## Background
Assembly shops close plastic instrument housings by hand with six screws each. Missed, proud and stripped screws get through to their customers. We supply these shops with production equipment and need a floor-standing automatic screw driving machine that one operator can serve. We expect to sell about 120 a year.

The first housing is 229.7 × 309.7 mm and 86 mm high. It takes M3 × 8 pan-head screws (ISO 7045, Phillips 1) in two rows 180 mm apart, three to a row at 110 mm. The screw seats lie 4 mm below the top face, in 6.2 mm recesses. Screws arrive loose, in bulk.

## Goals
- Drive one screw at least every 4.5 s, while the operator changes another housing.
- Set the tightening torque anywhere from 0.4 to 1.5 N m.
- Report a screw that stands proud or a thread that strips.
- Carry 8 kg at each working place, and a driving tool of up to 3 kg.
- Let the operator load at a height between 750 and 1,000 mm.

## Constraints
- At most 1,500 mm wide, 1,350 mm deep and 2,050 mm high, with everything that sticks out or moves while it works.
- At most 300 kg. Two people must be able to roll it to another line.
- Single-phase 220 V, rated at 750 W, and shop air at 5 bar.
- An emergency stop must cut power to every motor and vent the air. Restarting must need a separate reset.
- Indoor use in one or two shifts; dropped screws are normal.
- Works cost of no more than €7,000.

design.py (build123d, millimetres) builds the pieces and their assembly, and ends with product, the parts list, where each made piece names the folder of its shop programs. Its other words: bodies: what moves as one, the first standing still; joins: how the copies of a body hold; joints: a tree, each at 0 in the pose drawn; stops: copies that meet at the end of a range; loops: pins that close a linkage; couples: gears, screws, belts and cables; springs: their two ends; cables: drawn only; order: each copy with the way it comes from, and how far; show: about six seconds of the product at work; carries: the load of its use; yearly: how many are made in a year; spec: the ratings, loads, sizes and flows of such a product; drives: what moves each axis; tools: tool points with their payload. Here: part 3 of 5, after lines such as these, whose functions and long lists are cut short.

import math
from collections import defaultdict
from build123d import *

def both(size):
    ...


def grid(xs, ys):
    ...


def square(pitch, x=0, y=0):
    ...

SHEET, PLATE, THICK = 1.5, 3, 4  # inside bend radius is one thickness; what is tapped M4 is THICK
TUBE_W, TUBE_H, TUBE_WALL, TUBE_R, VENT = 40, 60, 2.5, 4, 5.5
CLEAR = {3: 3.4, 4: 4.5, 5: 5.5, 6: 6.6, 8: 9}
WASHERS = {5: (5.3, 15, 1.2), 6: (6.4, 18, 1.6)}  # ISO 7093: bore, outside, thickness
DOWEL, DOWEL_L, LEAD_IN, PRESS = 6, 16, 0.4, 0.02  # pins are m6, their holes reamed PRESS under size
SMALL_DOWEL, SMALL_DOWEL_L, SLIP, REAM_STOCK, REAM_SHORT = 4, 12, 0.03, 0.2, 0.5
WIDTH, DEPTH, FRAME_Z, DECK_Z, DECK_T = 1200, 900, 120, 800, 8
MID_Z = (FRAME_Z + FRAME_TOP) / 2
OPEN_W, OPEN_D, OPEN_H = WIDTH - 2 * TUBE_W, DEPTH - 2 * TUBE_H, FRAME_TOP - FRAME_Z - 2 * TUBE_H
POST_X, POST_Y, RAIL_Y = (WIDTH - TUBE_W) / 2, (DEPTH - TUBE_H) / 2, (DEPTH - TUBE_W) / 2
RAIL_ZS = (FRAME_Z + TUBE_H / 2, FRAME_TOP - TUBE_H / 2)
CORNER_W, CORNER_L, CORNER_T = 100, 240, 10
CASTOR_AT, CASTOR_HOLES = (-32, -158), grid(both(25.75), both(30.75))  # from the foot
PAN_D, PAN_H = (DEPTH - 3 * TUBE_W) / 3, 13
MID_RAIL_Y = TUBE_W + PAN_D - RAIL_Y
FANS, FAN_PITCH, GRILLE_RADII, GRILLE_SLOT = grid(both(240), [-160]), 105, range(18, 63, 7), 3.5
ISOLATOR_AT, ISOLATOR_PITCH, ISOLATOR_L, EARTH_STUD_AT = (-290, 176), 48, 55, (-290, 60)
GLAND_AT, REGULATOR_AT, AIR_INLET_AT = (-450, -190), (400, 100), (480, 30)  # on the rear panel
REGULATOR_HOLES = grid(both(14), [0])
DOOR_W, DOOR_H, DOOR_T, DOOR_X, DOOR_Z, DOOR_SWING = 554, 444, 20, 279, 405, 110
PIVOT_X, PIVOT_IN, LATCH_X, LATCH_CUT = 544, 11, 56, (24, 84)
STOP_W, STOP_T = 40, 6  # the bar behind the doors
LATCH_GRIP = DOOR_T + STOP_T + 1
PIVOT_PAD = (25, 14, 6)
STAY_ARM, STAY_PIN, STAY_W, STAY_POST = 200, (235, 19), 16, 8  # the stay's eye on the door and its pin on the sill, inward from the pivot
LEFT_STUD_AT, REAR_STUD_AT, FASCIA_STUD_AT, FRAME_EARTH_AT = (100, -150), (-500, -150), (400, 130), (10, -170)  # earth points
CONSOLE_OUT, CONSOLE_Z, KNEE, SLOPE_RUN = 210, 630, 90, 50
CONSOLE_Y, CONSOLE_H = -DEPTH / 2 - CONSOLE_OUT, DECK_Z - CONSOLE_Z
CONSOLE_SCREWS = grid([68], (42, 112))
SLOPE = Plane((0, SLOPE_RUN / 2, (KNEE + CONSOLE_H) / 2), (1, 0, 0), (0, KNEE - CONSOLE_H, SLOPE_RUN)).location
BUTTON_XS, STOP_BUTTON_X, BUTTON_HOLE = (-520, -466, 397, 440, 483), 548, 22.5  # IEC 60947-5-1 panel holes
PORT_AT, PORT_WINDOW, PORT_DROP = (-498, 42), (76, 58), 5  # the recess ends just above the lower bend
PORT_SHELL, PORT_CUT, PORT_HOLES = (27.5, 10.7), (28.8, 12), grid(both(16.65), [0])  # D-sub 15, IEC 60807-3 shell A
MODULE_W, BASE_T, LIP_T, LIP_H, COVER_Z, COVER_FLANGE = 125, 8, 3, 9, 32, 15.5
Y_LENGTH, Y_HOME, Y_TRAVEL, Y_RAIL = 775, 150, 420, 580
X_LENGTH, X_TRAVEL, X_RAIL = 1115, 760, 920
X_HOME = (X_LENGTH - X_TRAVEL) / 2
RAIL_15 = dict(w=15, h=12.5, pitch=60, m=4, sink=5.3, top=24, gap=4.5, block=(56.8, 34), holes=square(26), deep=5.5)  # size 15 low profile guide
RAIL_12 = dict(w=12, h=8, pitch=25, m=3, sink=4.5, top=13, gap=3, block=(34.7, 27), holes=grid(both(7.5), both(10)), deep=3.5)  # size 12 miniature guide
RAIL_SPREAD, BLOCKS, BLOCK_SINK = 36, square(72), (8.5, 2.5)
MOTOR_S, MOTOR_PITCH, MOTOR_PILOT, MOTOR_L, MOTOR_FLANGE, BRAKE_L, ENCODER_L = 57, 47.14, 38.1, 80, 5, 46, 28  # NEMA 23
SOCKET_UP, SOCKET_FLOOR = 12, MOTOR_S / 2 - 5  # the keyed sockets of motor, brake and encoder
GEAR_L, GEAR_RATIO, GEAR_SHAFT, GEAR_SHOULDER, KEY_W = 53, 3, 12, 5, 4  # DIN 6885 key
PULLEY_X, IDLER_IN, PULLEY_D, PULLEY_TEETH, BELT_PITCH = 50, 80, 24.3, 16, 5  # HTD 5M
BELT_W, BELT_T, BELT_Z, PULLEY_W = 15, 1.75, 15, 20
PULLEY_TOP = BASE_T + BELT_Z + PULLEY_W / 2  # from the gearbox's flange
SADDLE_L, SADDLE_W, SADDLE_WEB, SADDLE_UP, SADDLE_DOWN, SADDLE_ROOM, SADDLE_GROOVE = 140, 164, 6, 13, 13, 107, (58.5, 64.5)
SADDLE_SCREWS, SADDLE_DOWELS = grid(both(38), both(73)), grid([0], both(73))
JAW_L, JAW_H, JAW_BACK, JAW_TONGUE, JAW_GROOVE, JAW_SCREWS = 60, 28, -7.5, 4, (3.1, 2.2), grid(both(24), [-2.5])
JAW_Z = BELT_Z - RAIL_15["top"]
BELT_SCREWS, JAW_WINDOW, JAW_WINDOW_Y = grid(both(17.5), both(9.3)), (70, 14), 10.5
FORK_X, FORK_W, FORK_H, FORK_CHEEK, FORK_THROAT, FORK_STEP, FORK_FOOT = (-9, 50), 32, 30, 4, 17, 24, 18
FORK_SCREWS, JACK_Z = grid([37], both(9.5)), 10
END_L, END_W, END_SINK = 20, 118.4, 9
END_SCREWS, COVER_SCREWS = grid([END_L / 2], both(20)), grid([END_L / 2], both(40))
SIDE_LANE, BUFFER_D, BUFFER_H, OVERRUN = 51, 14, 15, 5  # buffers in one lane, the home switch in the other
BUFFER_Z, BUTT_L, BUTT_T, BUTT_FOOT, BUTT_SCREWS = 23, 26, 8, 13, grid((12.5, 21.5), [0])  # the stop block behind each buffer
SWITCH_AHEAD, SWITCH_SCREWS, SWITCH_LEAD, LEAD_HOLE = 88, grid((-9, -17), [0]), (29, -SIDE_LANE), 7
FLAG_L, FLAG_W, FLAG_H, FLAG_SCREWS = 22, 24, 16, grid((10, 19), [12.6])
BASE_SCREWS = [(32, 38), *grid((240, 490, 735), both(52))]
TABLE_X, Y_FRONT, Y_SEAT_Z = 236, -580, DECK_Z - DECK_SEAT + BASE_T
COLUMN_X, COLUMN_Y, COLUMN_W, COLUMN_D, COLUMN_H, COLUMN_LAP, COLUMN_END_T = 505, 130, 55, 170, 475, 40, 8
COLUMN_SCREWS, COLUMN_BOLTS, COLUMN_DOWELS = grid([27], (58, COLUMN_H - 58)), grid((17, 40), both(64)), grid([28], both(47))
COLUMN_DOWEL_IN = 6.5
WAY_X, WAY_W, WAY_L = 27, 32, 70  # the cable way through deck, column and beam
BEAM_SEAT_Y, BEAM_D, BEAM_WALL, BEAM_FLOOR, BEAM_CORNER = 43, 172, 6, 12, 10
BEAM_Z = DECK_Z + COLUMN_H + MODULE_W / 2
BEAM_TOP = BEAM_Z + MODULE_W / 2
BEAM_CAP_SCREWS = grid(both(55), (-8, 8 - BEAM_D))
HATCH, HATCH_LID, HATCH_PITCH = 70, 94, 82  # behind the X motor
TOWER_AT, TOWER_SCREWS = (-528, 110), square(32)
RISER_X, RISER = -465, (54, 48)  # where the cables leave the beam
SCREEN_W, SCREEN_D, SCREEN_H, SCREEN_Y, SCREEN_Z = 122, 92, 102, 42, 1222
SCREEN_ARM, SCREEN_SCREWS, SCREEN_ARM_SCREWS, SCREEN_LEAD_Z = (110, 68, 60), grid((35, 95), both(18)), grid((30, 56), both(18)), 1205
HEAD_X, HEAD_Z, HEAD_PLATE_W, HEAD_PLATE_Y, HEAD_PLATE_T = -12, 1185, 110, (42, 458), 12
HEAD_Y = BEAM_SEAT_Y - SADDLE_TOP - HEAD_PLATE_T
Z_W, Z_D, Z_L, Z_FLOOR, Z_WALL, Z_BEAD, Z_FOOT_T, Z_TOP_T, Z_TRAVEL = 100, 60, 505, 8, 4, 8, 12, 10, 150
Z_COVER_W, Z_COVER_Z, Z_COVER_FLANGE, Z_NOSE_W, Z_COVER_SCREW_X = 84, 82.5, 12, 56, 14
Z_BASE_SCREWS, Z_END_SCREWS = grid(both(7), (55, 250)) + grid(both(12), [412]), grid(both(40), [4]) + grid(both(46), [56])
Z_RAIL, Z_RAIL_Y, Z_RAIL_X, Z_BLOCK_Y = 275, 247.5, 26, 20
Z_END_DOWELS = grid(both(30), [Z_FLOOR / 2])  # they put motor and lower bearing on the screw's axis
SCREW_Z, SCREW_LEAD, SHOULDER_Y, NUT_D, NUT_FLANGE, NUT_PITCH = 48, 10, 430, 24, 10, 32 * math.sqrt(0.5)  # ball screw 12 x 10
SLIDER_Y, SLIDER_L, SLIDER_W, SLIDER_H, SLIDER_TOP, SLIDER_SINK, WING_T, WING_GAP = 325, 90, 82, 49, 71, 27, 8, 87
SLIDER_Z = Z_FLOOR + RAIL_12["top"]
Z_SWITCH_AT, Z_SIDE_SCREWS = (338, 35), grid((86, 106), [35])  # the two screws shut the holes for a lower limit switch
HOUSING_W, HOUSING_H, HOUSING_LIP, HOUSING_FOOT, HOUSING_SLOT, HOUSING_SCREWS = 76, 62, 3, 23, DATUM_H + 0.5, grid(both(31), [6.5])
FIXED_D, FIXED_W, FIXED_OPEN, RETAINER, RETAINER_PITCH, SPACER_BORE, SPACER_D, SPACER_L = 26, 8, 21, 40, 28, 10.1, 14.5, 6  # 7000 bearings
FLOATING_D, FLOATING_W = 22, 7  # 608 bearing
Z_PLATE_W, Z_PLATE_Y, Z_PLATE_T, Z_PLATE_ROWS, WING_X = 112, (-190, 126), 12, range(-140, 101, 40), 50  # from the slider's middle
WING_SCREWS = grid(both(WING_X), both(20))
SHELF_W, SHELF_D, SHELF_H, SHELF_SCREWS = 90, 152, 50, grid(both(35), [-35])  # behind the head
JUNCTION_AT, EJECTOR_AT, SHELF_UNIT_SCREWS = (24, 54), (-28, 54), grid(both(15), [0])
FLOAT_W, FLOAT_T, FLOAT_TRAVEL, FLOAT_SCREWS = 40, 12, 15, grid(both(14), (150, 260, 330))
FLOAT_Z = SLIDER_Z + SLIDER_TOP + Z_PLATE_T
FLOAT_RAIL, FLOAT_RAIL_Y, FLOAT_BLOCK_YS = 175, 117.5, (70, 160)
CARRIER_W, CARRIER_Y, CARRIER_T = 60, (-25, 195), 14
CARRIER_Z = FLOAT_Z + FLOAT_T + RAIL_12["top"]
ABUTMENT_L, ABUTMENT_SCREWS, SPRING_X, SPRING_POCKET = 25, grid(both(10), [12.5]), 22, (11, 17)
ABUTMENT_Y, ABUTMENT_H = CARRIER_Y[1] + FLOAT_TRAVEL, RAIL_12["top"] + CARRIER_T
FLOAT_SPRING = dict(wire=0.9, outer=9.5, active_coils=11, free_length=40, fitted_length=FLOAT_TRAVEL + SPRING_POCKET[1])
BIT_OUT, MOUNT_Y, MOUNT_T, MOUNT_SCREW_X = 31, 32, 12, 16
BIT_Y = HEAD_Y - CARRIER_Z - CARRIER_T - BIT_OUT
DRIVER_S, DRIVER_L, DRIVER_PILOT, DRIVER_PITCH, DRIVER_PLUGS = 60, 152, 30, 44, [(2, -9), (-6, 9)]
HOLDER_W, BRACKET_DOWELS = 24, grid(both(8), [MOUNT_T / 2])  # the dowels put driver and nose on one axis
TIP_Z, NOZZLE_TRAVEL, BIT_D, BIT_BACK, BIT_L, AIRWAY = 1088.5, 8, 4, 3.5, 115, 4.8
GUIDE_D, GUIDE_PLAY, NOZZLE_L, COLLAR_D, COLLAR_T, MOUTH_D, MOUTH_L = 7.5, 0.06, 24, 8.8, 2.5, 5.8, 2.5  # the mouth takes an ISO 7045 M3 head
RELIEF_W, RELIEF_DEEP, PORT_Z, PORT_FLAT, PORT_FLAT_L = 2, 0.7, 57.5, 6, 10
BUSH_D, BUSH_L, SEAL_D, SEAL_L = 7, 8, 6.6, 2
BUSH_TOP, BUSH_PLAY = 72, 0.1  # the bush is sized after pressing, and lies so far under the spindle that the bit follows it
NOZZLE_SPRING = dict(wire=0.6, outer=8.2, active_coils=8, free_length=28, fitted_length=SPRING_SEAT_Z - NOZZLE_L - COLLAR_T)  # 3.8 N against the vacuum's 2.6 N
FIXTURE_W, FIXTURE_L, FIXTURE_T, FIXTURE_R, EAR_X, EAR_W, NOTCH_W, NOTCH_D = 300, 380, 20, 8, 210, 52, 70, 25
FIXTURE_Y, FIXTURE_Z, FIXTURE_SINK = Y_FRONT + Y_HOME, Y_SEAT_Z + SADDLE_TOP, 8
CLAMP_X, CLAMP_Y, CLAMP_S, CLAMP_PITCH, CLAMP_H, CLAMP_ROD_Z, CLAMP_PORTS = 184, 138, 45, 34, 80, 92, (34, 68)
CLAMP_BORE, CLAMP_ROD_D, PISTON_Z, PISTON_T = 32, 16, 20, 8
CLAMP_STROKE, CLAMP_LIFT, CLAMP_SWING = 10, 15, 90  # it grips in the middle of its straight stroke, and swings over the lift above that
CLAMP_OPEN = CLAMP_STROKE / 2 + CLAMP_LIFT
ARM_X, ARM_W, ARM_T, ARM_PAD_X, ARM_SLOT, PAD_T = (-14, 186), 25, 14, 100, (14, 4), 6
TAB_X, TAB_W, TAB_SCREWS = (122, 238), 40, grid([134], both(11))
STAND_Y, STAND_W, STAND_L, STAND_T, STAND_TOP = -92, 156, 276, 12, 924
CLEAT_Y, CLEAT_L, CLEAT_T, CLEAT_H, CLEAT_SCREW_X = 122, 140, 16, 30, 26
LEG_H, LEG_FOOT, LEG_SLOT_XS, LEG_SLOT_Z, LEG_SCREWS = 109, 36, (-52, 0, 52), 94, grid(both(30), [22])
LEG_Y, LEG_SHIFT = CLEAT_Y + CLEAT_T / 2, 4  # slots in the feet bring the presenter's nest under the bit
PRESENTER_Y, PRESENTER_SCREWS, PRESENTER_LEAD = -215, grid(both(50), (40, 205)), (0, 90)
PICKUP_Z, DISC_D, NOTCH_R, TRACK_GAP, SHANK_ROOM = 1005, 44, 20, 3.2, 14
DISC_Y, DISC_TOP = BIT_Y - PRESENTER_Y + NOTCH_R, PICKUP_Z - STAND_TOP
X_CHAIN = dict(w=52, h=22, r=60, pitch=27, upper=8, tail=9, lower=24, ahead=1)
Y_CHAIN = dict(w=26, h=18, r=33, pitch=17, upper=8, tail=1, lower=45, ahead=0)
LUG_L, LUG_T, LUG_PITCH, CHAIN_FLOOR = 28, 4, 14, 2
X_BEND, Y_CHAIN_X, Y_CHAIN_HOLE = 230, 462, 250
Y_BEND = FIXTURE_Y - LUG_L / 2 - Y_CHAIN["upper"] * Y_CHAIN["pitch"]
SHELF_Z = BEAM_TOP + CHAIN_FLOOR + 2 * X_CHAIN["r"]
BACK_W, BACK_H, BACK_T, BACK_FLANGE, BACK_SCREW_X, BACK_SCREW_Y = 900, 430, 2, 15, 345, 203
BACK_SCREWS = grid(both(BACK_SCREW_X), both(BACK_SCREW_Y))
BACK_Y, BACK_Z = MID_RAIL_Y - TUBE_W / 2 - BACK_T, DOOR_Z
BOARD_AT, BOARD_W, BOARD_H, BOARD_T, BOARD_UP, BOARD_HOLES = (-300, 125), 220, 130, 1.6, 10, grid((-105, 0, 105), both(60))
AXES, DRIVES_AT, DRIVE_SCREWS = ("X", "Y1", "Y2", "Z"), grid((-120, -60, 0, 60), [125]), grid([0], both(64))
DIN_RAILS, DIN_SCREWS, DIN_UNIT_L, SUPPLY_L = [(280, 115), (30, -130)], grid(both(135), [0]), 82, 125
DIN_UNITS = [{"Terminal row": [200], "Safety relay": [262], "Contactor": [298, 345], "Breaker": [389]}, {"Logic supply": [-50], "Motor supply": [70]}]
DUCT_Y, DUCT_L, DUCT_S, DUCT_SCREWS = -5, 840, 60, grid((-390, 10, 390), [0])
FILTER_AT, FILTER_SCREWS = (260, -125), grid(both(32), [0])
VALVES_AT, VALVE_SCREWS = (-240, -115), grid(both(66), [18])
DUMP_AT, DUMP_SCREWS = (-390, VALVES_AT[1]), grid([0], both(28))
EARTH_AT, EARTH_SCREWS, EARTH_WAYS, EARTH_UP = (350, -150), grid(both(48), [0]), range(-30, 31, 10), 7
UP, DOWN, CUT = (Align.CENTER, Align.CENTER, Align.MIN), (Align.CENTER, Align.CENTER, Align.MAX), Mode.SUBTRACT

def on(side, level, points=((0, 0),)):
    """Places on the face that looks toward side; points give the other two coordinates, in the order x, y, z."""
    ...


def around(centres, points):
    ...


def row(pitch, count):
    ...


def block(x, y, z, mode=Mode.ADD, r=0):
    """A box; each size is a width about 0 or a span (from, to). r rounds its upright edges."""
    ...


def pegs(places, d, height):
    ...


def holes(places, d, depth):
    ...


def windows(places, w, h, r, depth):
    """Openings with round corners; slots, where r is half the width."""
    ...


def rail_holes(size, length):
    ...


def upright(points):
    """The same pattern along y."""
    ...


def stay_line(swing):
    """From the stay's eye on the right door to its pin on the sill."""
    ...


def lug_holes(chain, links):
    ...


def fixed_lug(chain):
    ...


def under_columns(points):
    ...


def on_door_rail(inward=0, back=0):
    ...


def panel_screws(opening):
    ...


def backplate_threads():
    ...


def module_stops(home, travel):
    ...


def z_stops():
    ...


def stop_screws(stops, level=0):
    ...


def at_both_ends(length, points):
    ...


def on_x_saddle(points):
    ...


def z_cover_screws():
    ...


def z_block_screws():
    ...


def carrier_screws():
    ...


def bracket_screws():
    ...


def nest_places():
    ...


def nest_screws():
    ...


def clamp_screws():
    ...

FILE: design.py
def make_wiring_duct():
    with BuildPart() as duct:
        block(DUCT_L, DUCT_S, (0, DUCT_S))
        block(DUCT_L, DUCT_S - 4, (2, DUCT_S), CUT)
        with Locations(*[(x, 0, 8) for x in row(20, DUCT_L // 20 - 1)]):
            Box(12, DUCT_S, DUCT_S, align=UP, mode=CUT)
        windows(on("+z", 2, DUCT_SCREWS), 12, CLEAR[4], CLEAR[4] / 2, 2)
    return duct.part


def make_duct_lid():
    with BuildPart() as lid:
        block(DUCT_L, DUCT_S + 3, (DUCT_S - 2, DUCT_S + 2))
        block(DUCT_L, DUCT_S, (0, DUCT_S), CUT)
    return lid.part


def make_earth_tag():
    with BuildPart() as tag:
        block(9, (-4.5, 12), (0, 1), r=3)
        block(6, (9, 20), (0, 6))
        holes(on("+z", 1), 4.3, 1)
    return tag.part


def make_earth_bar():
    with BuildPart() as bar:
        block(106, 10, (0, 2))
        block(76, 10, (0, 13))
        holes(on("+y", 5, grid(EARTH_WAYS, [EARTH_UP])), 3.1, 10)
        pegs(on("+z", 13, grid(EARTH_WAYS, [0])), 7, 3)  # a clamping screw for each lead
        holes(on("+z", 2, EARTH_SCREWS), CLEAR[4], 2)
    return bar.part


# ---- Where each copy sits, what it moves with, and the order in which it is fitted

PLACES, BODIES, JOINS, JOINTS, COUPLES, DRIVES, STOPS, SPRINGS = defaultdict(list), defaultdict(list, frame=[]), [], [], [], [], [], []
LOOPS, EARTH_TAGS = [], {}
X, Y, Z = Vector(1, 0, 0), Vector(0, 1, 0), Vector(0, 0, 1)


def numbers(vector):
    return [round(v, 4) for v in vector]


def along(place, way=Z):
    return (place * Pos(way)).position - place.position


def within(frame, places):
    return [frame * place for place in places]


def last(piece, back=0):
    return f"{piece}-{len(PLACES[piece]) - back}"


def fit(piece, places, body="frame", way=None, travel=60, **joins):
    """One step of the order. The copies come along their own z, unless way says otherwise; joins name what they are joined to."""
    places, names = places if isinstance(places, list) else [places], []
    for place in places:
        PLACES[piece].append(place)
        names.append(last(piece))
    BODIES[body] += names
    JOINS.extend([name, other, kind] for name in names for kind, others in joins.items() for other in others)
    return [{"put": names, "from": numbers(along(places[0]) if way is None else way), "travel": travel}]


def unit(*steps):
    """The parts of a bought unit go in together."""
    return [{**steps[0][0], "put": [name for step, in steps for name in step["put"]]}]


def whole(pieces, place, body="frame", **how):
    return unit(fit(pieces[0], place, body, **how), *[fit(piece, place, body) for piece in pieces[1:]])


def screws(kind, m, length, places, body="frame", travel=None):
    """All screws have a locking patch, but for the small ones of fixed covers and electrics."""
    locked = body != "frame" or kind not in ("Button", "Hex") or m >= 6
    return fit(f"{kind} screw M{m}x{length}" + ", thread lock" * locked, places, body, travel=travel or length + 5)


def round_corner(steps, *moves):
    """Steps whose copies have more moves to make before they are free."""
    return [{"put": step["put"], "path": [numbers(Vector(step["from"]) * step["travel"]), *map(numbers, moves)]} for step in steps]


def bench(name, steps, way, travel):
    """Steps done aside, and then fitted as one."""
    return [{"group": name, "steps": [{"put": steps[0]["put"]}, *steps[1:]]}, {"put": ["@" + name], "from": numbers(way), "travel": travel}]


def joint(name, kind, parent, body, place, axis, **more):
    JOINTS.append({"name": name, "type": kind, "on": parent, "moves": body, "at": numbers(place.position), "axis": numbers(axis), **more})


RIGHT_SIDE, LEFT_SIDE, REAR = on("+x", WIDTH / 2, [(0, MID_Z)])[0], on("-x", -WIDTH / 2, [(0, MID_Z)])[0], on("+y", DEPTH / 2, [(0, MID_Z)])[0]
CONSOLE, BACKPLATE = Pos(0, CONSOLE_Y, CONSOLE_Z), on("-y", BACK_Y, [(0, BACK_Z)])[0]
X_MODULE = Plane((X_LENGTH / 2, BEAM_SEAT_Y, BEAM_Z), -X, -Y).location
HEAD, NOSE = on("-y", HEAD_Y, [(HEAD_X, HEAD_Z)])[0], Pos(HEAD_X, BIT_Y, TIP_Z)
Z_MOTOR = Pos(HEAD_X, HEAD_Y - SCREW_Z, HEAD_Z + Z_L) * Rot(180, 0, 0)
SHELF = Pos(HEAD_X, HEAD_Y + HEAD_PLATE_T, SHELF_Z)
JUNCTION, EJECTOR = (SHELF * Location(at, 90) for at in (JUNCTION_AT, EJECTOR_AT))
SILL, DOOR_STOP = Pos(0, -RAIL_Y, RAIL_ZS[0]), Pos(0, DOOR_T + STOP_T / 2 - DEPTH / 2, DOOR_Z)
SIDES = {-1: "left", 1: "right"}


def outward(side, x, y, z):
    """A place on one side whose own x points away from the machine's middle."""
    return Location((side * x, y, z), 90 - 90 * side)


def y_module(side):
    return Location((side * TABLE_X, Y_FRONT, Y_SEAT_Z), 90)


def y_chain(side):
    return Location((side * Y_CHAIN_X, Y_BEND, DECK_Z), -90)


def belt_motor(module):
    """Its sockets face the cabinet under a table, and the end cap in the beam."""
    return module * Location((PULLEY_X, 0, -BASE_T - GEAR_L), -90 if module is X_MODULE else 90)


def earth_tag(name, place, body="frame"):
    EARTH_TAGS[name] = place
    return fit("Earth tag", place, body)


def earth_stud(name, sheet, place):
    """A flush stud, pressed in from the sheet's outer face, with its tag and nut."""
    return fit("Earth stud", place, way=-along(place), press=[last(sheet)]) + earth_tag(name, place * Pos(0, 0, SHEET)) + fit("Nut M4", place * Pos(0, 0, SHEET + 1))


def weld_frame():  # MIG, then coated as one
    def posts(*which):
        return [f"Post-{k}" for k in which]

    low, high = RAIL_ZS
    steps = fit("Post", Pos(-POST_X, -POST_Y, MID_Z))
    steps += fit("Side rail", [Location((-POST_X, 0, z), -90) for z in RAIL_ZS], way=Y, weld=posts(1, 2))
    steps += fit("Post", Pos(-POST_X, POST_Y, MID_Z), way=Y)
    for name, place in (("sill", SILL), ("lintel", Pos(0, -RAIL_Y, CONSOLE_Z + TUBE_H / 2) * Rot(0, 180, 0))):
        rail = fit("Door rail", place, weld=posts(1, 3))
        for pad in within(place, on("-z", TUBE_H / 2 - TUBE_WALL, on_door_rail())):  # welded in from the tube's open ends
            rail += fit("Pivot pad", pad, way=X * math.copysign(1, pad.position.X), weld=[last("Door rail")])
        steps += bench(name, rail, X, 60)
    steps += fit("Pivot pad", within(SILL, on("+z", TUBE_H / 2, on_door_rail(*STAY_PIN))), weld=["Door rail-1"])
    steps += fit("Long rail", Pos(0, -RAIL_Y, high), way=X, weld=posts(1, 3))
    steps += fit("Long rail", [Location((0, RAIL_Y, z), 180) for z in RAIL_ZS], way=X, weld=posts(2, 4))
    for k, z in enumerate(RAIL_ZS, 1):
        steps += fit("Long rail", Pos(0, MID_RAIL_Y, z), way=X, weld=[f"Side rail-{k}", f"Side rail-{k + 2}"])  # carries the deck's middle
    steps += fit("Backplate bar", [Pos(x, BACK_Y + BACK_T, MID_Z) for x in both(BACK_SCREW_X)], way=-Y, weld=["Long rail-4", "Long rail-5"])
    steps += fit("Post", [Pos(POST_X, y, MID_Z) for y in both(POST_Y)], way=X)
    steps += fit("Side rail", [Location((POST_X, 0, z), 90) for z in RAIL_ZS], way=X, weld=posts(3, 4))
    steps += fit("Door stop", DOOR_STOP, way=-Y, weld=["Door rail-1", "Door rail-2"])
    for k, (x, y) in enumerate(square(2), 1):
        place = Plane((x * POST_X, y * POST_Y, FRAME_Z - CORNER_T / 2), X * x, Z * x * y).location
        steps += fit("Corner plate", place, way=-Z, weld=posts(k) + [f"Side rail-{2 + int(x)}"])
    bay = (TUBE_W + PAN_D) / 2
    for y, *neighbours in ((-bay, "Door rail-1", "Long rail-4"), (bay, "Long rail-4"), (bay + PAN_D, "Floor pan-2", "Long rail-2")):
        steps += fit("Floor pan", on("-z", FRAME_Z, [(0, MID_RAIL_Y + y)]), way=Z, travel=80, weld=neighbours)
    for face, opening, ends in ((RIGHT_SIDE, OPEN_D, (3, 4)), (LEFT_SIDE, OPEN_D, (2, 1)), (REAR, OPEN_W, (4, 2))):
        for k, (x, y) in enumerate([(-1, -1), (1, -1), (1, 1), (-1, 1)]):
            steps += fit("Gusset", face * Location((x * opening / 2, y * OPEN_H / 2, -SHEET - THICK), 90 * k), weld=posts(ends[x > 0]))
    steps += fit("Deck", Pos(0, 0, DECK_Z), weld=["Long rail-1", "Long rail-3", "Side rail-2", "Side rail-4", "Long rail-5"])
    for side in SIDES:
        steps += fit("Cheek", CONSOLE * Pos(side * (WIDTH - PLATE) / 2, 0), way=X * side, weld=["Deck-1"] + posts(2 + side))
    return steps


def fit_feet():
    steps, under = [], FRAME_Z - CORNER_T
    for k, ((x, y), swivel) in enumerate(zip(square(2), (200, 180, 130, 20)), 1):
        steps += bench(f"foot {k}", whole(["Foot", "Foot pad"], Pos(x * POST_X, y * POST_Y))
                       + fit("Foot nut", on("-z", under, [(x * POST_X, y * POST_Y)]), way=Z), -Z, 60)
        seat = Pos(x * (POST_X + CASTOR_AT[0]), y * (POST_Y + CASTOR_AT[1]), under)
        fork = seat * Rot(0, 0, swivel)
        axle, castor, wheel = fork * Pos(-30, 0, -62.5) * Rot(90, 0, 0), f"castor {k}", f"castor wheel {k}"
        steps += unit(fit("Castor plate", seat, way=-Z), fit("Castor fork", fork, castor), fit("Castor wheel", axle, wheel))
        for hole in CASTOR_HOLES:
            steps += round_corner(screws("Hex", 8, 12, within(seat, on("-z", -2.5, [hole])), travel=13), Vector(hole))
        joint(castor, "hinge", "frame", castor, seat, Z)
        joint(wheel, "hinge", castor, wheel, axle, along(axle))
    return steps


def fit_electrics():
    def at(points, level=0, side="+z"):
        return within(BACKPLATE, on(side, level, points))

    board_holes = around([BOARD_AT], BOARD_HOLES)
    steps = fit("Backplate", BACKPLATE) + fit("Clinch nut", at(backplate_threads(), -BACK_T, "-z"), press=["Backplate-1"])
    steps += fit("Standoff", at(board_holes, -BACK_T), way=Y, press=["Backplate-1"])
    for piece, centres, pattern, foot in (("Stepper drive", DRIVES_AT, DRIVE_SCREWS, 3), ("DIN rail", DIN_RAILS, DIN_SCREWS, 1), ("Wiring duct", [(0, DUCT_Y)], DUCT_SCREWS, 2),
                                          ("Mains filter", [FILTER_AT], FILTER_SCREWS, 2), ("Valve island", [VALVES_AT], VALVE_SCREWS, 4), ("Dump valve", [DUMP_AT], DUMP_SCREWS, 4),
                                          ("Earth bar", [EARTH_AT], EARTH_SCREWS, 2)):
        steps += fit(piece, at(centres)) + screws("Button", 4, 8, at(around(centres, pattern), foot))
    for k, ((_, y), units) in enumerate(zip(DIN_RAILS, DIN_UNITS), 1):
        for piece, xs in units.items():
            steps += fit(piece, at(grid(xs, [y])), snap=[f"DIN rail-{k}"])
    steps += fit("Controller board", at([BOARD_AT], BOARD_UP)) + screws("Button", 3, 6, at(board_holes, BOARD_UP + BOARD_T))
    built, put = bench("backplate", steps, -Y, 30)
    steps = [built] + round_corner([put] + screws("Button", 6, 10, at(BACK_SCREWS), travel=140) + fit("Duct lid", at([(0, DUCT_Y)])), X * OPEN_W)
    bond = DOOR_STOP * on("+y", STOP_T / 2, [FRAME_EARTH_AT])[0] * Rot(0, 0, 180)
    return steps + earth_tag("frame", bond) + round_corner(screws("Button", 4, 6, bond * Pos(0, 0, 1), travel=100), X * 650)


def fit_door(side):
    door, latch, stay = (f"{SIDES[side]} {body}" for body in ("door", "latch", "stay"))
    face, lock = on("-y", -DEPTH / 2, grid((side * DOOR_X, side * LATCH_X), [DOOR_Z]))
    spindle, sill_z = lock * Pos(0, 28), FRAME_Z + TUBE_H
    pivot, eye, pin_at = ([(side * (PIVOT_X - x), PIVOT_IN + y - DEPTH / 2)] for x, y in ((0, 0), (STAY_ARM, 0), STAY_PIN))
    pivots = on("+z", sill_z - TUBE_WALL, pivot) + on("-z", CONSOLE_Z + TUBE_WALL, pivot)
    lower, upper = on("+z", DOOR_Z - DOOR_H / 2, eye) + on("-z", DOOR_Z + DOOR_H / 2, eye)
    slot = Vector(side * stay_line(0).X, stay_line(0).Y).normalized()
    link = Plane((*eye[0], sill_z + PIVOT_PAD[2]), slot, Z).location

    leaf = fit("Door", face * Rot(0, 0, 90 - 90 * side), door)
    for post in (lower, upper):
        leaf += fit("Door standoff", post, door, -along(post), press=[last("Door")])
    leaf += earth_tag(door, upper * Location((0, 0, STAY_POST), -90 * side), door) + screws("Button", 4, 8, upper * Pos(0, 0, STAY_POST + 1), door)
    steps = fit("Door washer", on("+z", sill_z, pivot)) + bench(f"{door} leaf", leaf, -Y, 60)
    inside = fit("Door pivot", pivots[0], travel=24) + fit("Door pivot", pivots[1], travel=24) + fit("Door stay", link, stay, travel=20)
    inside += fit("Block washer", lower * Pos(0, 0, STAY_POST), door) + screws("Button", 4, 8, lower * Pos(0, 0, STAY_POST + WASHERS[5][2]), door)
    steps += round_corner(inside + fit("Stay pin", on("+z", link.position.Z, pin_at), travel=20), Y * 100, X * side * 650)
    steps += unit(fit("Latch body", lock, door), fit("Latch handle", spindle, latch))
    steps += fit("Latch stirrup", lock * Pos(0, -10), door, Y) + screws("Button", 4, 8, within(lock, on("-z", -18.5, [(0, -10)])), door, 80)
    steps += fit("Latch cam", spindle * Location((0, 0, -LATCH_GRIP), 90 + 90 * side), latch, Y) + fit("Block washer", within(spindle, on("-z", -LATCH_GRIP - 3)), latch)
    steps += screws("Button", 4, 8, within(spindle, on("-z", -LATCH_GRIP - 3 - WASHERS[5][2])), latch, 80)

    joint(door, "hinge", "frame", door, pivots[0], Z * side, range=[0, DOOR_SWING], after={latch: 90})
    joint(latch, "hinge", door, latch, spindle, Y * -side, range=[0, 90], holds_by=[last("Latch body"), last("Latch handle")])
    joint(stay, "hinge", door, stay, link, Z)
    LOOPS.append({"between": [stay, "frame"], "type": "slot", "at": [*pin_at[0], link.position.Z], "axis": numbers(Z), "along": numbers(slot)})
    STOPS.append({"joint": door, "at": DOOR_SWING, "between": [last("Door stay"), last("Stay pin")]})
    return steps


def fit_stops(axis, buffer, places, body="frame"):
    steps = []
    for k, place in enumerate(places, 1):
        steps += bench(f"{axis} stop {k}", fit("Stop block", place, body) + fit(buffer, within(place, on("-x", 0, [(0, BUFFER_Z)])), body), along(place), 70)
    return steps + screws("Cap", 4, 20, stop_screws(places, BUTT_FOOT), body)


def fit_guide(rail, size, length, place, blocks, fixed, moving):
    """A rail along the place's x; one of a pair is held against its datum rib as it is screwed down. Its blocks then run on from the end."""
    return (fit(rail, place, fixed)
            + screws("Cap", size["m"], {4: 14, 3: 10}[size["m"]], within(place, on("+z", size["h"] - size["sink"], grid(rail_holes(size, length), [0]))), fixed)
            + fit(f"Rail block {size['w']}", [place * Pos(x, 0) for x in blocks], moving, along(place, -X), length / 2 + max(blocks) + 40))

def belt_module(axis, body, frame, base, length, home, travel, rail, saddle_x, speed):
    """One belt axis, built on its base. The belt's ends are clamped on the bench, and the loop goes in with both its wheels.
    The jack screw sets it to 80 N a strand, which the gearbox's own bearings carry, and the fork's two screws hold it there."""
    def at(level, points=((0, 0),), side="+z"):
        return within(frame, on(side, level, points))

    kind, up, middle = axis[0], along(frame), home + travel / 2
    rotor, output, idler = (f"{axis} {name}" for name in ("rotor", "pulley", "idler"))
    gearbox, pulley, fork = frame * Pos(PULLEY_X, 0, -BASE_T), frame * Pos(PULLEY_X, 0, BELT_Z), frame * Pos(length - IDLER_IN, 0)
    motor = belt_motor(frame)
    saddle = frame * Pos(saddle_x, 0, RAIL_15["top"])
    steps = fit(base, frame)
    for y in both(RAIL_SPREAD):
        steps += fit_guide(f"{kind} rail", RAIL_15, rail, frame * Pos(middle, y), [saddle_x - middle + x for x, v in BLOCKS if v == y], "frame", body)

    steps += unit(fit("Gearbox", gearbox, way=-up, travel=220), fit("Gearbox shaft", gearbox, output),
                  fit("Motor", motor), fit("Motor rotor", motor, rotor), fit("Motor encoder", motor * Pos(0, 0, -MOTOR_L)))
    steps += screws("Cap", 4, 16, at(0, square(MOTOR_PITCH, PULLEY_X)))

    wheel = fit("Idler pulley", fork * Pos(0, 0, BELT_Z), idler)
    lower, upper = (unit(fit("Idler bearing outer", seat, idler, press=[last("Idler pulley")]), fit("Idler bearing inner", seat))
                    for seat in within(fork, on("-z", BELT_Z - 5) + on("+z", BELT_Z + 5)))
    wheel += lower + fit("Idler spacer", fork * Pos(0, 0, BELT_Z - 5)) + upper
    loop = fit("Idler fork", fork) + bench(f"{axis} idler wheel", wheel, along(frame, -X), 40)
    loop += fit("Idler shim", within(fork, on("+z", BELT_Z + PULLEY_W / 2) + on("-z", BELT_Z - PULLEY_W / 2)), way=along(frame, -X))
    loop += fit("Idler pin", fork, press=[last("Idler fork")]) + fit("Drive pulley", pulley, output)
    loop += [{"put": fit(f"{kind} belt", pulley)[0]["put"], "in_place": "threaded"}]
    clamp = saddle * on("+y", PULLEY_D / 2 + BELT_T, [(0, JAW_Z)])[0]
    loop += fit("Belt jaw", saddle, body) + fit("Belt clamp", clamp, body) + screws("Countersunk", 3, 12, within(clamp, on("+z", PLATE, BELT_SCREWS)), body)
    steps += bench(f"{axis} belt loop", loop, up, 60) + screws("Cap", 5, 25, within(fork, on("+z", FORK_FOOT, FORK_SCREWS)))
    steps += fit("Block washer", gearbox * Pos(0, 0, PULLEY_TOP), output) + screws("Button", 4, 8, gearbox * Pos(0, 0, PULLEY_TOP + WASHERS[5][2]), output)
    steps += fit("End block", frame) + fit("Tension block", frame * Location((length, 0), 180))
    steps += screws("Cap", 5, 30, at(COVER_Z - END_SINK, at_both_ends(length, END_SCREWS))) + screws("Cap", 5, 35, at(length - 6, [(0, JACK_Z)], "+x"))

    flag = saddle * Pos(-SADDLE_L / 2, -SIDE_LANE, SADDLE_WEB / 2 - FLAG_SCREWS[0][1])
    carriage = fit("Saddle", saddle, body)
    carriage += fit("Home flag", flag, body, along(frame, -X)) + screws("Button", 3, 6, within(flag, on("-x", -SHEET, FLAG_SCREWS)), body)
    carriage += fit("Dowel", within(saddle, on("+z", SADDLE_UP - DOWEL_L / 2, SADDLE_DOWELS)), body, press=[last("Saddle")])
    steps += bench(f"{axis} saddle", carriage, up, 60) + screws("Button", 4, 8, within(saddle, on("+z", SADDLE_WEB - BLOCK_SINK[1], around(BLOCKS, RAIL_15["holes"]))), body)
    steps += screws("Countersunk", 4, 14, within(saddle, on("+z", SADDLE_WEB, JAW_SCREWS)), body)
    switch = [(home - SWITCH_AHEAD, -SIDE_LANE)]
    steps += fit_stops(axis, "Saddle buffer", within(frame, module_stops(home, travel)))
    steps += fit("Home switch", at(0, switch), way=along(frame, -X), travel=12) + screws("Cap", 3, 10, at(4, around(switch, SWITCH_SCREWS)))
    steps += fit("Lead grommet", at(0, [SWITCH_LEAD]), press=[last(base)])
    steps += fit(f"{kind} cover", at(COVER_Z + SHEET)) + screws("Button", 4, 8, at(COVER_Z + SHEET, at_both_ends(length, COVER_SCREWS)))

    sense = -1 if kind == "X" else 1  # the X motor is at the right
    joint(axis, "slide", "frame", body, saddle, along(frame, X * sense), range=sorted(sense * (x - saddle_x) for x in (home, home + travel)))
    joint(output, "hinge", "frame", output, pulley, up)
    joint(rotor, "hinge", "frame", rotor, motor, up)
    joint(idler, "hinge", "frame", idler, fork * Pos(0, 0, BELT_Z), up)
    COUPLES.append({"follows": output, "drive": axis, "ratio": -sense * 360 / (PULLEY_TEETH * BELT_PITCH), "between": [last("Drive pulley"), last("Belt jaw")], "belt": last(f"{kind} belt")})
    COUPLES.append({"follows": rotor, "drive": output, "ratio": GEAR_RATIO, "between": [last("Motor rotor"), last("Gearbox shaft")], "unit": True})
    COUPLES.append({"follows": idler, "drive": output, "between": [last("Idler pulley"), last("Drive pulley")], "belt": last(f"{kind} belt")})
    # The motor's 0.45 N m at 1800 rpm gives 100 N on the belt; its drive is limited to 0.67 N m. The load has five times the rotor's inertia.
    DRIVES.append({"joint": axis, "by": [last("Motor"), last("Motor rotor")], "rated": 90, "peak": 150, "speed": speed})
    return steps


def fit_table(side):
    axis, body = f"Y{(3 + side) // 2}", f"{SIDES[side]} table"
    frame, fixture = y_module(side), outward(side, TABLE_X, FIXTURE_Y, FIXTURE_Z)
    module = belt_module(axis, body, frame, "Y base", Y_LENGTH, Y_HOME, Y_TRAVEL, Y_RAIL, Y_HOME, 600)
    steps = bench(f"{axis} module", module[:-2], Z, 140) + screws("Button", 6, 14, within(frame, on("+z", 0, BASE_SCREWS))) + module[-2:]

    top = fit("Fixture plate", fixture, body) + fit("Locating block", within(fixture, nest_places()), body)
    arms = []
    for y in both(CLAMP_Y):
        rear = y * side > 0
        clamp, seat = f"{SIDES[side]} {'rear' if rear else 'front'} clamp", fixture * Pos(CLAMP_X, y, FIXTURE_T)
        arm, stroke = seat * Location((0, 0, CLAMP_ROD_Z), 180), f"{clamp} stroke"
        top += unit(fit("Clamp cylinder", seat, body), fit("Clamp piston", seat * Pos(0, 0, PISTON_Z), stroke), fit("Clamp rod", seat, clamp))
        top += fit("Clamp branch" if rear else "Clamp elbow", [port * Rot(0, 0, 180 * (y > 0)) for port in within(seat, on("+x", CLAMP_S / 2, grid([0], CLAMP_PORTS)))], body)
        arms += bench(f"{clamp} arm", fit("Clamp arm", arm, clamp) + fit("Clamp pad", within(arm, on("-z", 0, [(ARM_PAD_X, 0)])), clamp), Z, 30)
        arms += screws("Countersunk", 8, 25, within(arm, on("+z", ARM_T)), clamp)
        # One piston makes both moves: the cylinder's cam turns the rod over the upper part of the stroke. The cam is not drawn
        joint(stroke, "slide", body, stroke, seat, Z, range=[-CLAMP_STROKE / 2, CLAMP_OPEN])
        joint(clamp, "hinge", stroke, clamp, seat, Z, range=sorted((0, -side * CLAMP_SWING)), after={stroke: CLAMP_OPEN})
        DRIVES.append({"joint": stroke, "by": [last("Clamp cylinder"), last("Clamp piston")], "rated": 120, "peak": 180, "speed": 50})  # at 2 and 3 bar: 12 and 18 N m on the rod
        DRIVES.append({"joint": clamp, "by": [last("Clamp piston"), last("Clamp rod")], "rated": 0.75, "peak": 1.1, "speed": 180})  # the same thrust through the cam, at 65 %
    top += fit("Block washer", within(fixture, on("-z", 0, nest_screws() + clamp_screws())), body)
    for length, points in ((35, nest_screws()), (30, clamp_screws())):
        top += screws("Cap", 5, length, within(fixture, on("-z", -WASHERS[5][2], points)), body)
    top += fit("Chain tab", fixture * Pos(0, 0, FIXTURE_T), body) + screws("Cap", 5, 16, within(fixture, on("+z", FIXTURE_T + THICK, TAB_SCREWS)), body)
    steps += bench(f"{axis} fixture", top, Z, 40) + fit("Fixture washer", within(fixture, on("+z", FIXTURE_T - FIXTURE_SINK, upright(SADDLE_SCREWS))), body)
    steps += screws("Cap", 6, 25, within(fixture, on("+z", FIXTURE_T - FIXTURE_SINK + WASHERS[6][2], upright(SADDLE_SCREWS))), body)
    return steps + fit_chain("Y", Y_CHAIN, y_chain(side), body, X * side) + (load_work() if side < 0 else []) + arms


def fit_chain(kind, chain, place, body, way):
    return (unit(fit(f"{kind} chain run", place, way=way), fit(f"{kind} chain bend", place, body))
            + screws("Button", 4, 8, within(place, on("+z", CHAIN_FLOOR, grid(fixed_lug(chain), [0]))))
            + screws("Button", 4, 8, within(place, on("+z", CHAIN_FLOOR + 2 * chain["r"] + LUG_T, grid(lug_holes(chain, chain["upper"]), [0]))), body))


def fit_bridge():
    steps = []
    for side in SIDES:
        foot = outward(side, COLUMN_X, COLUMN_Y, DECK_Z)
        ends = [foot, foot * Pos(0, 0, COLUMN_H) * Rot(180, 0, 0)]
        column = fit("Column", foot) + fit("Column end", ends, way=X * side, weld=[last("Column")])
        for back, end in zip((1, 0), ends):
            column += fit("Dowel", within(end, on("-z", COLUMN_DOWEL_IN, COLUMN_DOWELS)), press=[last("Column end", back)])
        steps += bench(f"{SIDES[side]} column", column, Z, 60) + screws("Hex", 8, 16, within(foot, on("+z", COLUMN_END_T, COLUMN_BOLTS)))
    steps += bench("X module", belt_module("X", "head", X_MODULE, "Beam", X_LENGTH, X_HOME, X_TRAVEL, X_RAIL, X_LENGTH / 2 - HEAD_X, 800), Z, 60)
    for side, face, x in ((1, "-x", -PLATE / 2), (-1, "+x", X_LENGTH + PLATE / 2)):
        steps += screws("Hex", 8, 20, within(outward(side, COLUMN_X, COLUMN_Y, DECK_Z), on("-z", COLUMN_H - COLUMN_END_T, COLUMN_BOLTS)))
        steps += fit("Beam cap", X_MODULE * Pos(x, 0), way=X * side) + screws("Button", 4, 12, within(X_MODULE, on(face, x - side * PLATE / 2, BEAM_CAP_SCREWS)))
    hatch = X_MODULE * on("-z", -BEAM_D, [(PULLEY_X, 0)])[0]
    steps += fit("Hatch lid", hatch) + screws("Button", 4, 8, within(hatch, on("+z", SHEET, square(HATCH_PITCH))))
    steps += whole(["Tower base", "Tower lens"], Pos(*TOWER_AT, BEAM_TOP)) + screws("Hex", 4, 10, on("+z", BEAM_TOP + 4, around([TOWER_AT], TOWER_SCREWS)))
    for k, way in enumerate(under_columns([(WAY_X, 0)])):
        for end, place in enumerate(on("+z", DECK_Z + COLUMN_END_T, [way]) + on("-z", DECK_Z + COLUMN_H - COLUMN_END_T, [way]), 2 * k + 1):
            steps += fit("Way grommet", place, travel=25, press=[f"Column end-{end}"])
    return steps + fit("Riser grommet", Pos(RISER_X, COLUMN_Y, BEAM_TOP), press=["Beam-1"])


def at_head(side, level, points=((0, 0),)):
    return within(HEAD, on(side, level, points))


def fit_head():
    def on_screw(y):
        return Pos(HEAD_X, HEAD_Y - SCREW_Z, HEAD_Z + y)

    slider, nut_y, fixed_top = HEAD * Pos(0, SLIDER_Y, SLIDER_Z), SLIDER_Y + SLIDER_L / 2, SHOULDER_Y + 2 * FIXED_W
    steps = fit("Head plate", HEAD, "head") + screws("Cap", 6, 16, at_head("+z", -6.5, on_x_saddle(SADDLE_SCREWS)), "head")
    base = fit("Z base", HEAD, "head")
    for side, y in (("-y", Z_FOOT_T + SMALL_DOWEL_L / 2), ("+y", Z_L - Z_TOP_T - SMALL_DOWEL_L / 2)):
        base += fit("Small dowel", at_head(side, y, Z_END_DOWELS), "head", press=["Z base-1"])
    steps += bench("pinned Z base", base, -Y, 60) + screws("Cap", 5, 16, at_head("+z", Z_FLOOR, Z_BASE_SCREWS), "head")
    for x in both(Z_RAIL_X):
        steps += fit_guide("Z rail", RAIL_12, Z_RAIL, HEAD * Location((x, Z_RAIL_Y, Z_FLOOR), 90), [SLIDER_Y - Z_RAIL_Y + y for y in both(Z_BLOCK_Y)], "head", "slide")
    steps += fit_stops("Z", "Buffer", within(HEAD, z_stops()), "head")

    spindle = fit("Z slider", slider, "slide") + unit(fit("Ball nut", on_screw(nut_y), "slide", travel=380), fit("Ball screw", on_screw(SHOULDER_Y), "Z screw"))
    spindle += screws("Cap", 4, 16, within(on_screw(nut_y), on("+z", NUT_FLANGE, square(NUT_PITCH))), "slide")
    spindle += fit("Bearing housing", HEAD * Pos(0, SHOULDER_Y, Z_FLOOR), "head", Z)
    for y in (SHOULDER_Y, SHOULDER_Y + FIXED_W):
        spindle += unit(fit("Fixed bearing outer", on_screw(y), "head"), fit("Fixed bearing inner", on_screw(y), "Z screw"))
    spindle += fit("Bearing retainer", on_screw(fixed_top), "head") + screws("Cap", 3, 10, within(on_screw(fixed_top), on("+z", PLATE, square(RETAINER_PITCH))), "head")
    spindle += fit("Bearing spacer", on_screw(fixed_top), "Z screw") + fit("Bearing nut", on_screw(fixed_top + SPACER_L), "Z screw")
    spindle += fit("Bearing nut", on_screw(fixed_top + SPACER_L + 5), "Z screw")  # locks the first
    steps += bench("Z spindle", spindle, -Y, 100)
    steps += screws("Cap", 3, 25, within(slider, on("+z", SLIDER_H - SLIDER_SINK, z_block_screws())), "slide")
    steps += screws("Cap", 5, 30, at_head("+z", Z_FLOOR + HOUSING_FOOT, around([(0, SHOULDER_Y)], HOUSING_SCREWS)), "head")
    floating = on_screw(Z_FOOT_T - FLOATING_W)
    steps += unit(fit("Floating bearing inner", floating, "Z screw", -Z, press=["Ball screw-1"]), fit("Floating bearing outer", floating, "head"))
    steps += fit("Z foot plate", HEAD, "head", -Z, 30) + screws("Cap", 4, 20, at_head("-y", 0, Z_END_SCREWS), "head")
    steps += fit("Coupling", on_screw(SHOULDER_Y + 37), "Z screw", clamp=["Ball screw-1", "Z motor rotor-1"])
    steps += fit("Z motor plate", HEAD * Pos(0, Z_L - Z_TOP_T), "head", Z) + screws("Cap", 4, 20, at_head("+y", Z_L, Z_END_SCREWS), "head")
    steps += unit(fit("Z motor", Z_MOTOR, "head", Z), fit("Z motor rotor", Z_MOTOR, "Z screw"), fit("Z motor brake", Z_MOTOR * Pos(0, 0, -MOTOR_L), "head"),
                  fit("Z motor encoder", Z_MOTOR * Pos(0, 0, -MOTOR_L - BRAKE_L), "head"))
    steps += screws("Cap", 4, 12, within(Z_MOTOR, on("-z", -MOTOR_FLANGE, square(MOTOR_PITCH))), "head")
    steps += fit("Z home switch", at_head("+x", Z_W / 2, [Z_SWITCH_AT]), "head") + screws("Button", 3, 6, at_head("+x", Z_W / 2, Z_SIDE_SCREWS), "head")
    steps += fit("Z cover", at_head("+z", Z_COVER_Z + SHEET), "head") + screws("Button", 3, 6, at_head("+z", Z_COVER_Z + SHEET, z_cover_screws()), "head")
    steps += fit("Z plate", slider * Pos(0, 0, SLIDER_TOP), "slide") + screws("Cap", 5, 16, within(slider, on("+z", SLIDER_TOP + Z_PLATE_T - 5.5, WING_SCREWS)), "slide")

    shelf = fit("Chain shelf", SHELF, "head") + fit("Junction box", JUNCTION, "head") + fit("Ejector", EJECTOR, "head")
    shelf += screws("Cap", 4, 12, within(SHELF, on("-z", -THICK, around([JUNCTION_AT, EJECTOR_AT], upright(SHELF_UNIT_SCREWS)))), "head")
    steps += bench("shelf", shelf, Y, 60) + screws("Cap", 5, 12, within(SHELF, on("+y", THICK, SHELF_SCREWS)), "head")

    # Nothing locks Z to X: it has its whole stroke over the tables, and over the presenter the controller ends it at the screw
    joint("Z", "slide", "head", "slide", slider, Z, range=[-Z_TRAVEL, 0], after={"X": TABLE_X - HEAD_X})
    joint("Z screw", "hinge", "head", "Z screw", on_screw(SHOULDER_Y), Z)
    COUPLES.append({"follows": "Z screw", "drive": "Z", "ratio": -360 / SCREW_LEAD, "between": ["Ball screw-1", "Ball nut-1"], "unit": True})
    DRIVES.append({"joint": "Z", "by": ["Z motor-1", "Z motor rotor-1"], "rated": 250, "peak": 600, "speed": 300, "brake": True})  # 0.45 N m at 1800 rpm
    return steps + fit_chain("X", X_CHAIN, Pos(X_BEND, COLUMN_Y, BEAM_TOP), "head", Y)


def fit_driver():
    seat, line = FLOAT_Z + FLOAT_T, CARRIER_Z + CARRIER_T / 2
    mount = Pos(HEAD_X, BIT_Y, HEAD_Z + MOUNT_Y)
    driver, guides = mount * Pos(0, 0, MOUNT_T), at_head("+y", CARRIER_Y[1], grid(both(SPRING_X), [line]))
    steps = fit("Float base", at_head("+z", FLOAT_Z), "slide") + screws("Cap", 4, 16, at_head("+z", seat - 5, FLOAT_SCREWS), "slide")
    steps += fit_guide("Float rail", RAIL_12, FLOAT_RAIL, HEAD * Location((0, FLOAT_RAIL_Y, seat), 90), [y - FLOAT_RAIL_Y for y in FLOAT_BLOCK_YS], "slide", "driver")
    carrier = fit("Driver plate", at_head("+z", CARRIER_Z), "driver")
    for piece, place in (("Driver mount", mount), ("Nozzle holder", Pos(HEAD_X, BIT_Y, HEAD_Z + CARRIER_Y[0]))):
        bracket = fit(piece, place, "driver") + fit("Small dowel", within(place, on("+y", BIT_OUT - SMALL_DOWEL_L / 2, BRACKET_DOWELS)), "driver", press=[last(piece)])
        carrier += bench(f"pinned {piece.lower()}", bracket, -Y, 60)
    carrier += screws("Cap", 4, 16, at_head("-z", CARRIER_Z + 5, bracket_screws()), "driver")
    steps += bench("driver carrier", carrier, -Y, 60) + screws("Cap", 3, 10, at_head("+z", CARRIER_Z + CARRIER_T - 7, carrier_screws()), "driver")
    steps += fit("Float spring", guides, "slide") + fit("Spring abutment", HEAD * Pos(0, ABUTMENT_Y, seat), "slide", Z)
    steps += screws("Cap", 5, 30, at_head("+z", seat + ABUTMENT_H - 6, around([(0, ABUTMENT_Y)], ABUTMENT_SCREWS)), "slide") + fit("Spring guide", guides, "driver")
    steps += unit(fit("Height probe", at_head("+y", ABUTMENT_Y + ABUTMENT_L, [(0, line)]), "slide"), fit("Probe plunger", at_head("+y", CARRIER_Y[1], [(0, line)]), "driver"))
    tool = unit(whole(["Driver", "Driver flange", "Driver cap"], driver, "driver"), fit("Driver spindle", driver, "bit"))
    tool += fit("Bit", NOSE * Pos(0, 0, BIT_BACK), "bit", -Z) + screws("Set", 4, 4, within(driver, on("-y", -5.5, [(0, -32)])), "bit")
    steps += bench("driver with bit", tool, Z, 150) + screws("Cap", 4, 20, within(mount, on("-z", 0, square(DRIVER_PITCH))), "driver")

    nose = fit("Vacuum adapter", NOSE, "driver") + fit("Bit seal", NOSE * Pos(0, 0, BUSH_TOP - BUSH_L - SEAL_L / 2), "driver")
    nose += fit("Bit bush", NOSE * Pos(0, 0, BUSH_TOP - BUSH_L), "driver", press=["Vacuum adapter-1"])
    nose += fit("Adapter nut", on("-z", HEAD_Z + CARRIER_Y[0], [(HEAD_X, BIT_Y)]), "driver", Z)
    collar = NOSE * Pos(0, 0, NOZZLE_L + COLLAR_T)
    nose += fit("Nozzle spring", collar, "driver", -Z) + fit("Nozzle", NOSE, "nozzle", -Z) + fit("Front piece", NOSE, "driver", -Z)
    steps += bench("vacuum nose", nose, -Z, 83) + fit("Vacuum fitting", within(NOSE, on("-x", -PORT_FLAT, [(0, PORT_Z)])), "driver")

    joint("float", "slide", "slide", "driver", HEAD * Pos(0, FLOAT_RAIL_Y, CARRIER_Z), Z, range=[0, FLOAT_TRAVEL])
    joint("nozzle", "slide", "driver", "nozzle", NOSE, Z, range=[0, NOZZLE_TRAVEL])
    joint("spindle", "hinge", "driver", "bit", driver, -Z)
    DRIVES.append({"joint": "spindle", "by": ["Driver-1", "Driver spindle-1"], "rated": 0.64, "peak": 1.8, "speed": 18000})  # 200 W at 3000 rpm
    STOPS.extend({"joint": name, "at": at, "between": pair} for name, at, pair in (
        ("float", 0, ["Spring guide-1", "Spring abutment-1"]), ("float", FLOAT_TRAVEL, ["Driver plate-1", "Spring abutment-1"]),
        ("nozzle", 0, ["Nozzle-1", "Front piece-1"]), ("nozzle", NOZZLE_TRAVEL, ["Nozzle-1", "Vacuum adapter-1"])))
    for copy, place, size, lower, upper in (("Float spring-1", guides[0], FLOAT_SPRING, "driver", "slide"), ("Float spring-2", guides[1], FLOAT_SPRING, "driver", "slide"),
                                            ("Nozzle spring-1", collar, NOZZLE_SPRING, "nozzle", "driver")):
        SPRINGS.append({"copy": copy, "from": [upper, numbers(place.position + Z * size["fitted_length"])], "to": [lower, numbers(place.position)]})
    return steps


def fit_presenter():
    stand, presenter, steps = Pos(0, STAND_Y, STAND_TOP), Pos(0, PRESENTER_Y, STAND_TOP), []
    legs = [Location((0, STAND_Y + side * LEG_Y, DECK_Z), 90 - 90 * side) for side in SIDES]
    for leg in legs:
        steps += fit("Stand leg", leg) + fit("Fixture washer", within(leg, on("+z", PLATE, LEG_SCREWS)))
        steps += screws("Button", 6, 14, within(leg, on("+z", PLATE + WASHERS[6][2], LEG_SCREWS)))
    top = fit("Stand plate", stand) + fit("Stand cleat", [stand * Pos(0, y, -STAND_T) for y in both(CLEAT_Y)], way=-Z)
    top += screws("Cap", 5, 16, within(stand, on("+z", -5.5, grid(both(CLEAT_SCREW_X), both(CLEAT_Y)))))
    disc = presenter * Pos(0, DISC_Y, DISC_TOP)
    top += unit(whole(["Presenter", *(f"Presenter {part}" for part in ("front", "lid", "track", "counter", "sensor", "switch"))], presenter), fit("Presenter disc", disc, "disc"))
    joint("disc", "hinge", "frame", "disc", disc, Z)  # the presenter indexes it by itself when its sensor finds the nest empty
    top += screws("Countersunk", 4, 20, within(presenter, on("-z", -STAND_T, PRESENTER_SCREWS)))
    steps += bench("presenter", top, Z, 40)
    for leg in legs:
        steps += screws("Cap", 5, 12, within(leg, on("+y", PLATE, grid(LEG_SLOT_XS, [LEG_SLOT_Z]))))
    steps += fit("Pan screw M3x8", [disc * Rot(0, 0, 90 * k) * Pos(0, NOTCH_R) for k in (1, 2)], "disc", travel=9, rests=["Presenter disc-1"])
    return steps + fit("Deck grommet", on("+z", DECK_Z, grid(both(Y_CHAIN_X), [Y_CHAIN_HOLE]) + [PRESENTER_LEAD]), travel=20)


def fit_console():
    port, slope = CONSOLE * on("-y", SHEET, [PORT_AT])[0], CONSOLE * SLOPE
    stop = slope * Pos(STOP_BUTTON_X, 0)
    steps = fit("Fascia", CONSOLE) + fit("Fascia rib", [CONSOLE * Pos(x, 0) for x in both((WIDTH - THICK) / 2 - PLATE)], way=Y, weld=["Fascia-1"])
    steps += fit("Port plate", port, way=Y, weld=["Fascia-1"]) + fit("Pendant socket", port) + fit("Jack post", within(port, on("+z", 1, PORT_HOLES)))
    steps += fit("Push button", [slope * Pos(x, 0) for x in BUTTON_XS]) + whole(["Stop button", "Stop button head"], stop)
    steps += fit("Button nut", within(slope, on("-z", -SHEET, grid((*BUTTON_XS, STOP_BUTTON_X), [0])))) + fit("Stop button contacts", stop, way=-along(stop))
    steps += whole(["Display", "Display glass"], slope, snap=["Fascia-1"]) + earth_stud("fascia", "Fascia", CONSOLE * Pos(*FASCIA_STUD_AT))
    steps = bench("console", steps, -Y, 230)
    for face, x in (("+x", WIDTH / 2), ("-x", -WIDTH / 2)):
        steps += screws("Button", 4, 8, within(CONSOLE, on(face, x, CONSOLE_SCREWS)))
    return steps


def close_up():
    arm = Pos(COLUMN_X + COLUMN_W, SCREEN_Y, SCREEN_Z)
    screen = fit("Right column cover", outward(1, COLUMN_X, COLUMN_Y, DECK_Z)) + fit("Screen arm", arm, way=X)
    screen += screws("Button", 4, 12, within(arm, on("+x", PLATE, SCREEN_ARM_SCREWS))) + fit("Nut M4", within(arm, on("-x", -SHEET, SCREEN_ARM_SCREWS)))
    screen += whole(["Driver controller", "Touch screen"], arm * on("-y", 0, [(SCREEN_W / 2 + PLATE, 0)])[0]) + screws("Button", 4, 8, within(arm, on("+y", PLATE, SCREEN_SCREWS)))
    screen += fit("Column grommet", on("+x", COLUMN_X + COLUMN_W, [(COLUMN_Y, SCREEN_LEAD_Z)]))
    steps = bench("screen", screen, X, 60) + fit("Left column cover", outward(-1, COLUMN_X, COLUMN_Y, DECK_Z), way=-X)
    for face, y in (("-y", COLUMN_Y - COLUMN_D / 2), ("+y", COLUMN_Y + COLUMN_D / 2)):
        steps += screws("Button", 4, 8, on(face, y, [(side * (COLUMN_X + x), DECK_Z + z) for side in SIDES for x, z in COLUMN_SCREWS]))

    isolator = RIGHT_SIDE * Pos(*ISOLATOR_AT)
    right = fit("Right panel", RIGHT_SIDE) + unit(fit("Isolator", isolator, travel=70), fit("Isolator knob", isolator, "isolator"))
    joint("isolator", "hinge", "frame", "isolator", isolator, X, range=[0, 90], holds_by=["Isolator-1", "Isolator knob-1"])
    right += screws("Button", 4, 8, within(RIGHT_SIDE, on("-z", -SHEET, square(ISOLATOR_PITCH, *ISOLATOR_AT))))
    right += earth_stud("right", "Right panel", RIGHT_SIDE * on("-z", 0, [EARTH_STUD_AT])[0] * Rot(0, 0, 180))
    for fan in within(RIGHT_SIDE, on("-z", -SHEET, FANS)):
        right += whole(["Fan frame", "Fan rotor"], fan)
    right += screws("Button", 4, 8, within(RIGHT_SIDE, on("+z", 0, around(FANS, square(FAN_PITCH)))))
    rear = fit("Rear panel", REAR) + fit("Gland", within(REAR, on("+z", 0, [GLAND_AT, AIR_INLET_AT]))) + fit("Gland nut", within(REAR, on("-z", -SHEET, [GLAND_AT, AIR_INLET_AT])))
    rear += whole(["Filter regulator", "Shut-off valve"], REAR * Pos(*REGULATOR_AT)) + screws("Button", 4, 8, within(REAR, on("-z", -SHEET, around([REGULATOR_AT], REGULATOR_HOLES))))
    rear += earth_stud("rear", "Rear panel", REAR * on("-z", 0, [REAR_STUD_AT])[0])
    left = fit("Left panel", LEFT_SIDE) + earth_stud("left", "Left panel", LEFT_SIDE * on("-z", 0, [LEFT_STUD_AT])[0])
    steps += bench("right side", right, X, 80) + bench("rear side", rear, Y, 60) + bench("left side", left, -X, 60)
    for face, opening in ((RIGHT_SIDE, OPEN_D), (LEFT_SIDE, OPEN_D), (REAR, OPEN_W)):
        steps += screws("Button", 4, 8, within(face, on("+z", 0, panel_screws(opening))))
    return steps


def load_work():
    # It lies in its nest, and the two clamps hold it down for as long as they have air
    return fit("Workpiece", Pos(-TABLE_X, FIXTURE_Y, FIXTURE_Z + FIXTURE_T), "left table", rests=["Fixture plate-1"])


ORDER = (weld_frame() + fit_feet() + fit_door(-1) + fit_door(1) + fit_electrics() + fit_presenter() + fit_table(-1) + fit_table(1)
         + fit_bridge() + fit_head() + fit_driver() + fit_console() + close_up())
ORDER[0] = {"put": ORDER[0]["put"]}



CABLES, DUCT_Z, GAP_Z = [], BACK_Z + DUCT_Y, 711
DUCT_LANES = [(BACK_Y - 37 + y, DUCT_Z + z) for z, y in grid(row(-7, 7), row(-6.5, 7))]
CHAIN_LANES = {"air": -18, "sensors": -12, "motor": -6, "brake": -1, "encoder": 3.5, "driver 1": 10, "driver 2": 17.5}
CHAIN_END_Z = SHELF_Z + X_CHAIN["h"] / 2
BLACK_LEAD, GREY_LEAD, GREEN_LEAD, EARTH_LEAD, AIR_TUBE = "black rubber", "grey plastic", "#6fbf8e plastic", "yellow green plastic", "#1f2a3a plastic"


def cable(d, finish, *way):
    """A cable along straight runs with round corners. A body's name among the points says what carries those that follow, and a number their bend radius."""
    body, radius, bodies, radii, points = "frame", 3.5 * d, [], [], []
    for item in way:
        if isinstance(item, str):
            body = item
        elif isinstance(item, int):
            radius = item
        else:
            bodies.append(body)
            radii.append(radius)
            points.append(Vector(item))
    runs = [b - a for a, b in zip(points, points[1:])]
    needs = [0, *(r * math.tan(math.radians(a.get_angle(b)) / 2) for r, a, b in zip(radii[1:], runs, runs[1:])), 0]
    room = [1, *(min(1, run.length / (a + b + 0.01)) for run, a, b in zip(runs, needs, needs[1:])), 1]
    cuts = [need * min(a, b) for need, a, b in zip(needs, room, room[1:])]
    through = []
    for k, run in enumerate(runs):
        ahead = run.normalized()
        for carrier, point in ((bodies[k], points[k] + ahead * cuts[k]), (bodies[k + 1], points[k + 1] - ahead * cuts[k + 1])):
            if not through or (point - Vector(through[-1][1])).length > 1:
                through.append([carrier, numbers(point), numbers(ahead)])
    CABLES.append({"d": d, "finish": finish, "through": through})


def wire(d, finish, source, load):
    """A cable from a unit on the backplate, along a lane of the duct, to its load."""
    lane = DUCT_LANES[len(CABLES) % len(DUCT_LANES)]
    cable(d, finish, *source[::-1], (source[0][0], *lane), (load[0][0], *lane), *load)


def terminal(x, y, height):
    """The way from the duct to a terminal that faces it, given in the backplate's sizes."""
    return [(x, BACK_Y - height, BACK_Z + y + offset) for offset in (math.copysign(20, DUCT_Y - y), 0)]


def on_rail(name, height, x=0, copy=0):
    return terminal(DIN_UNITS[0][name][copy] + x, DIN_RAILS[0][1] - DIN_UNIT_L / 2, height)


def on_supply(name, x):
    return terminal(DIN_UNITS[1][name][0] + x, DIN_RAILS[1][1] + SUPPLY_L / 2, 45)


def on_filter(x):
    return terminal(FILTER_AT[0] + x, FILTER_AT[1] + 40, 18)


def on_motor(motor, length, out):
    """Into the socket of the part that ends so far behind the motor's flange."""
    return [(motor * Pos(0, -SOCKET_FLOOR - y, SOCKET_UP - length)).position for y in (out, 0)]


def on_drive(axis, socket):
    x, y = DRIVES_AT[AXES.index(axis)]
    return terminal(x, y - 58, {"supply": 18, "motor": 30, "encoder": 42, "control": 54, "brake": 36, "brake supply": 10}[socket])
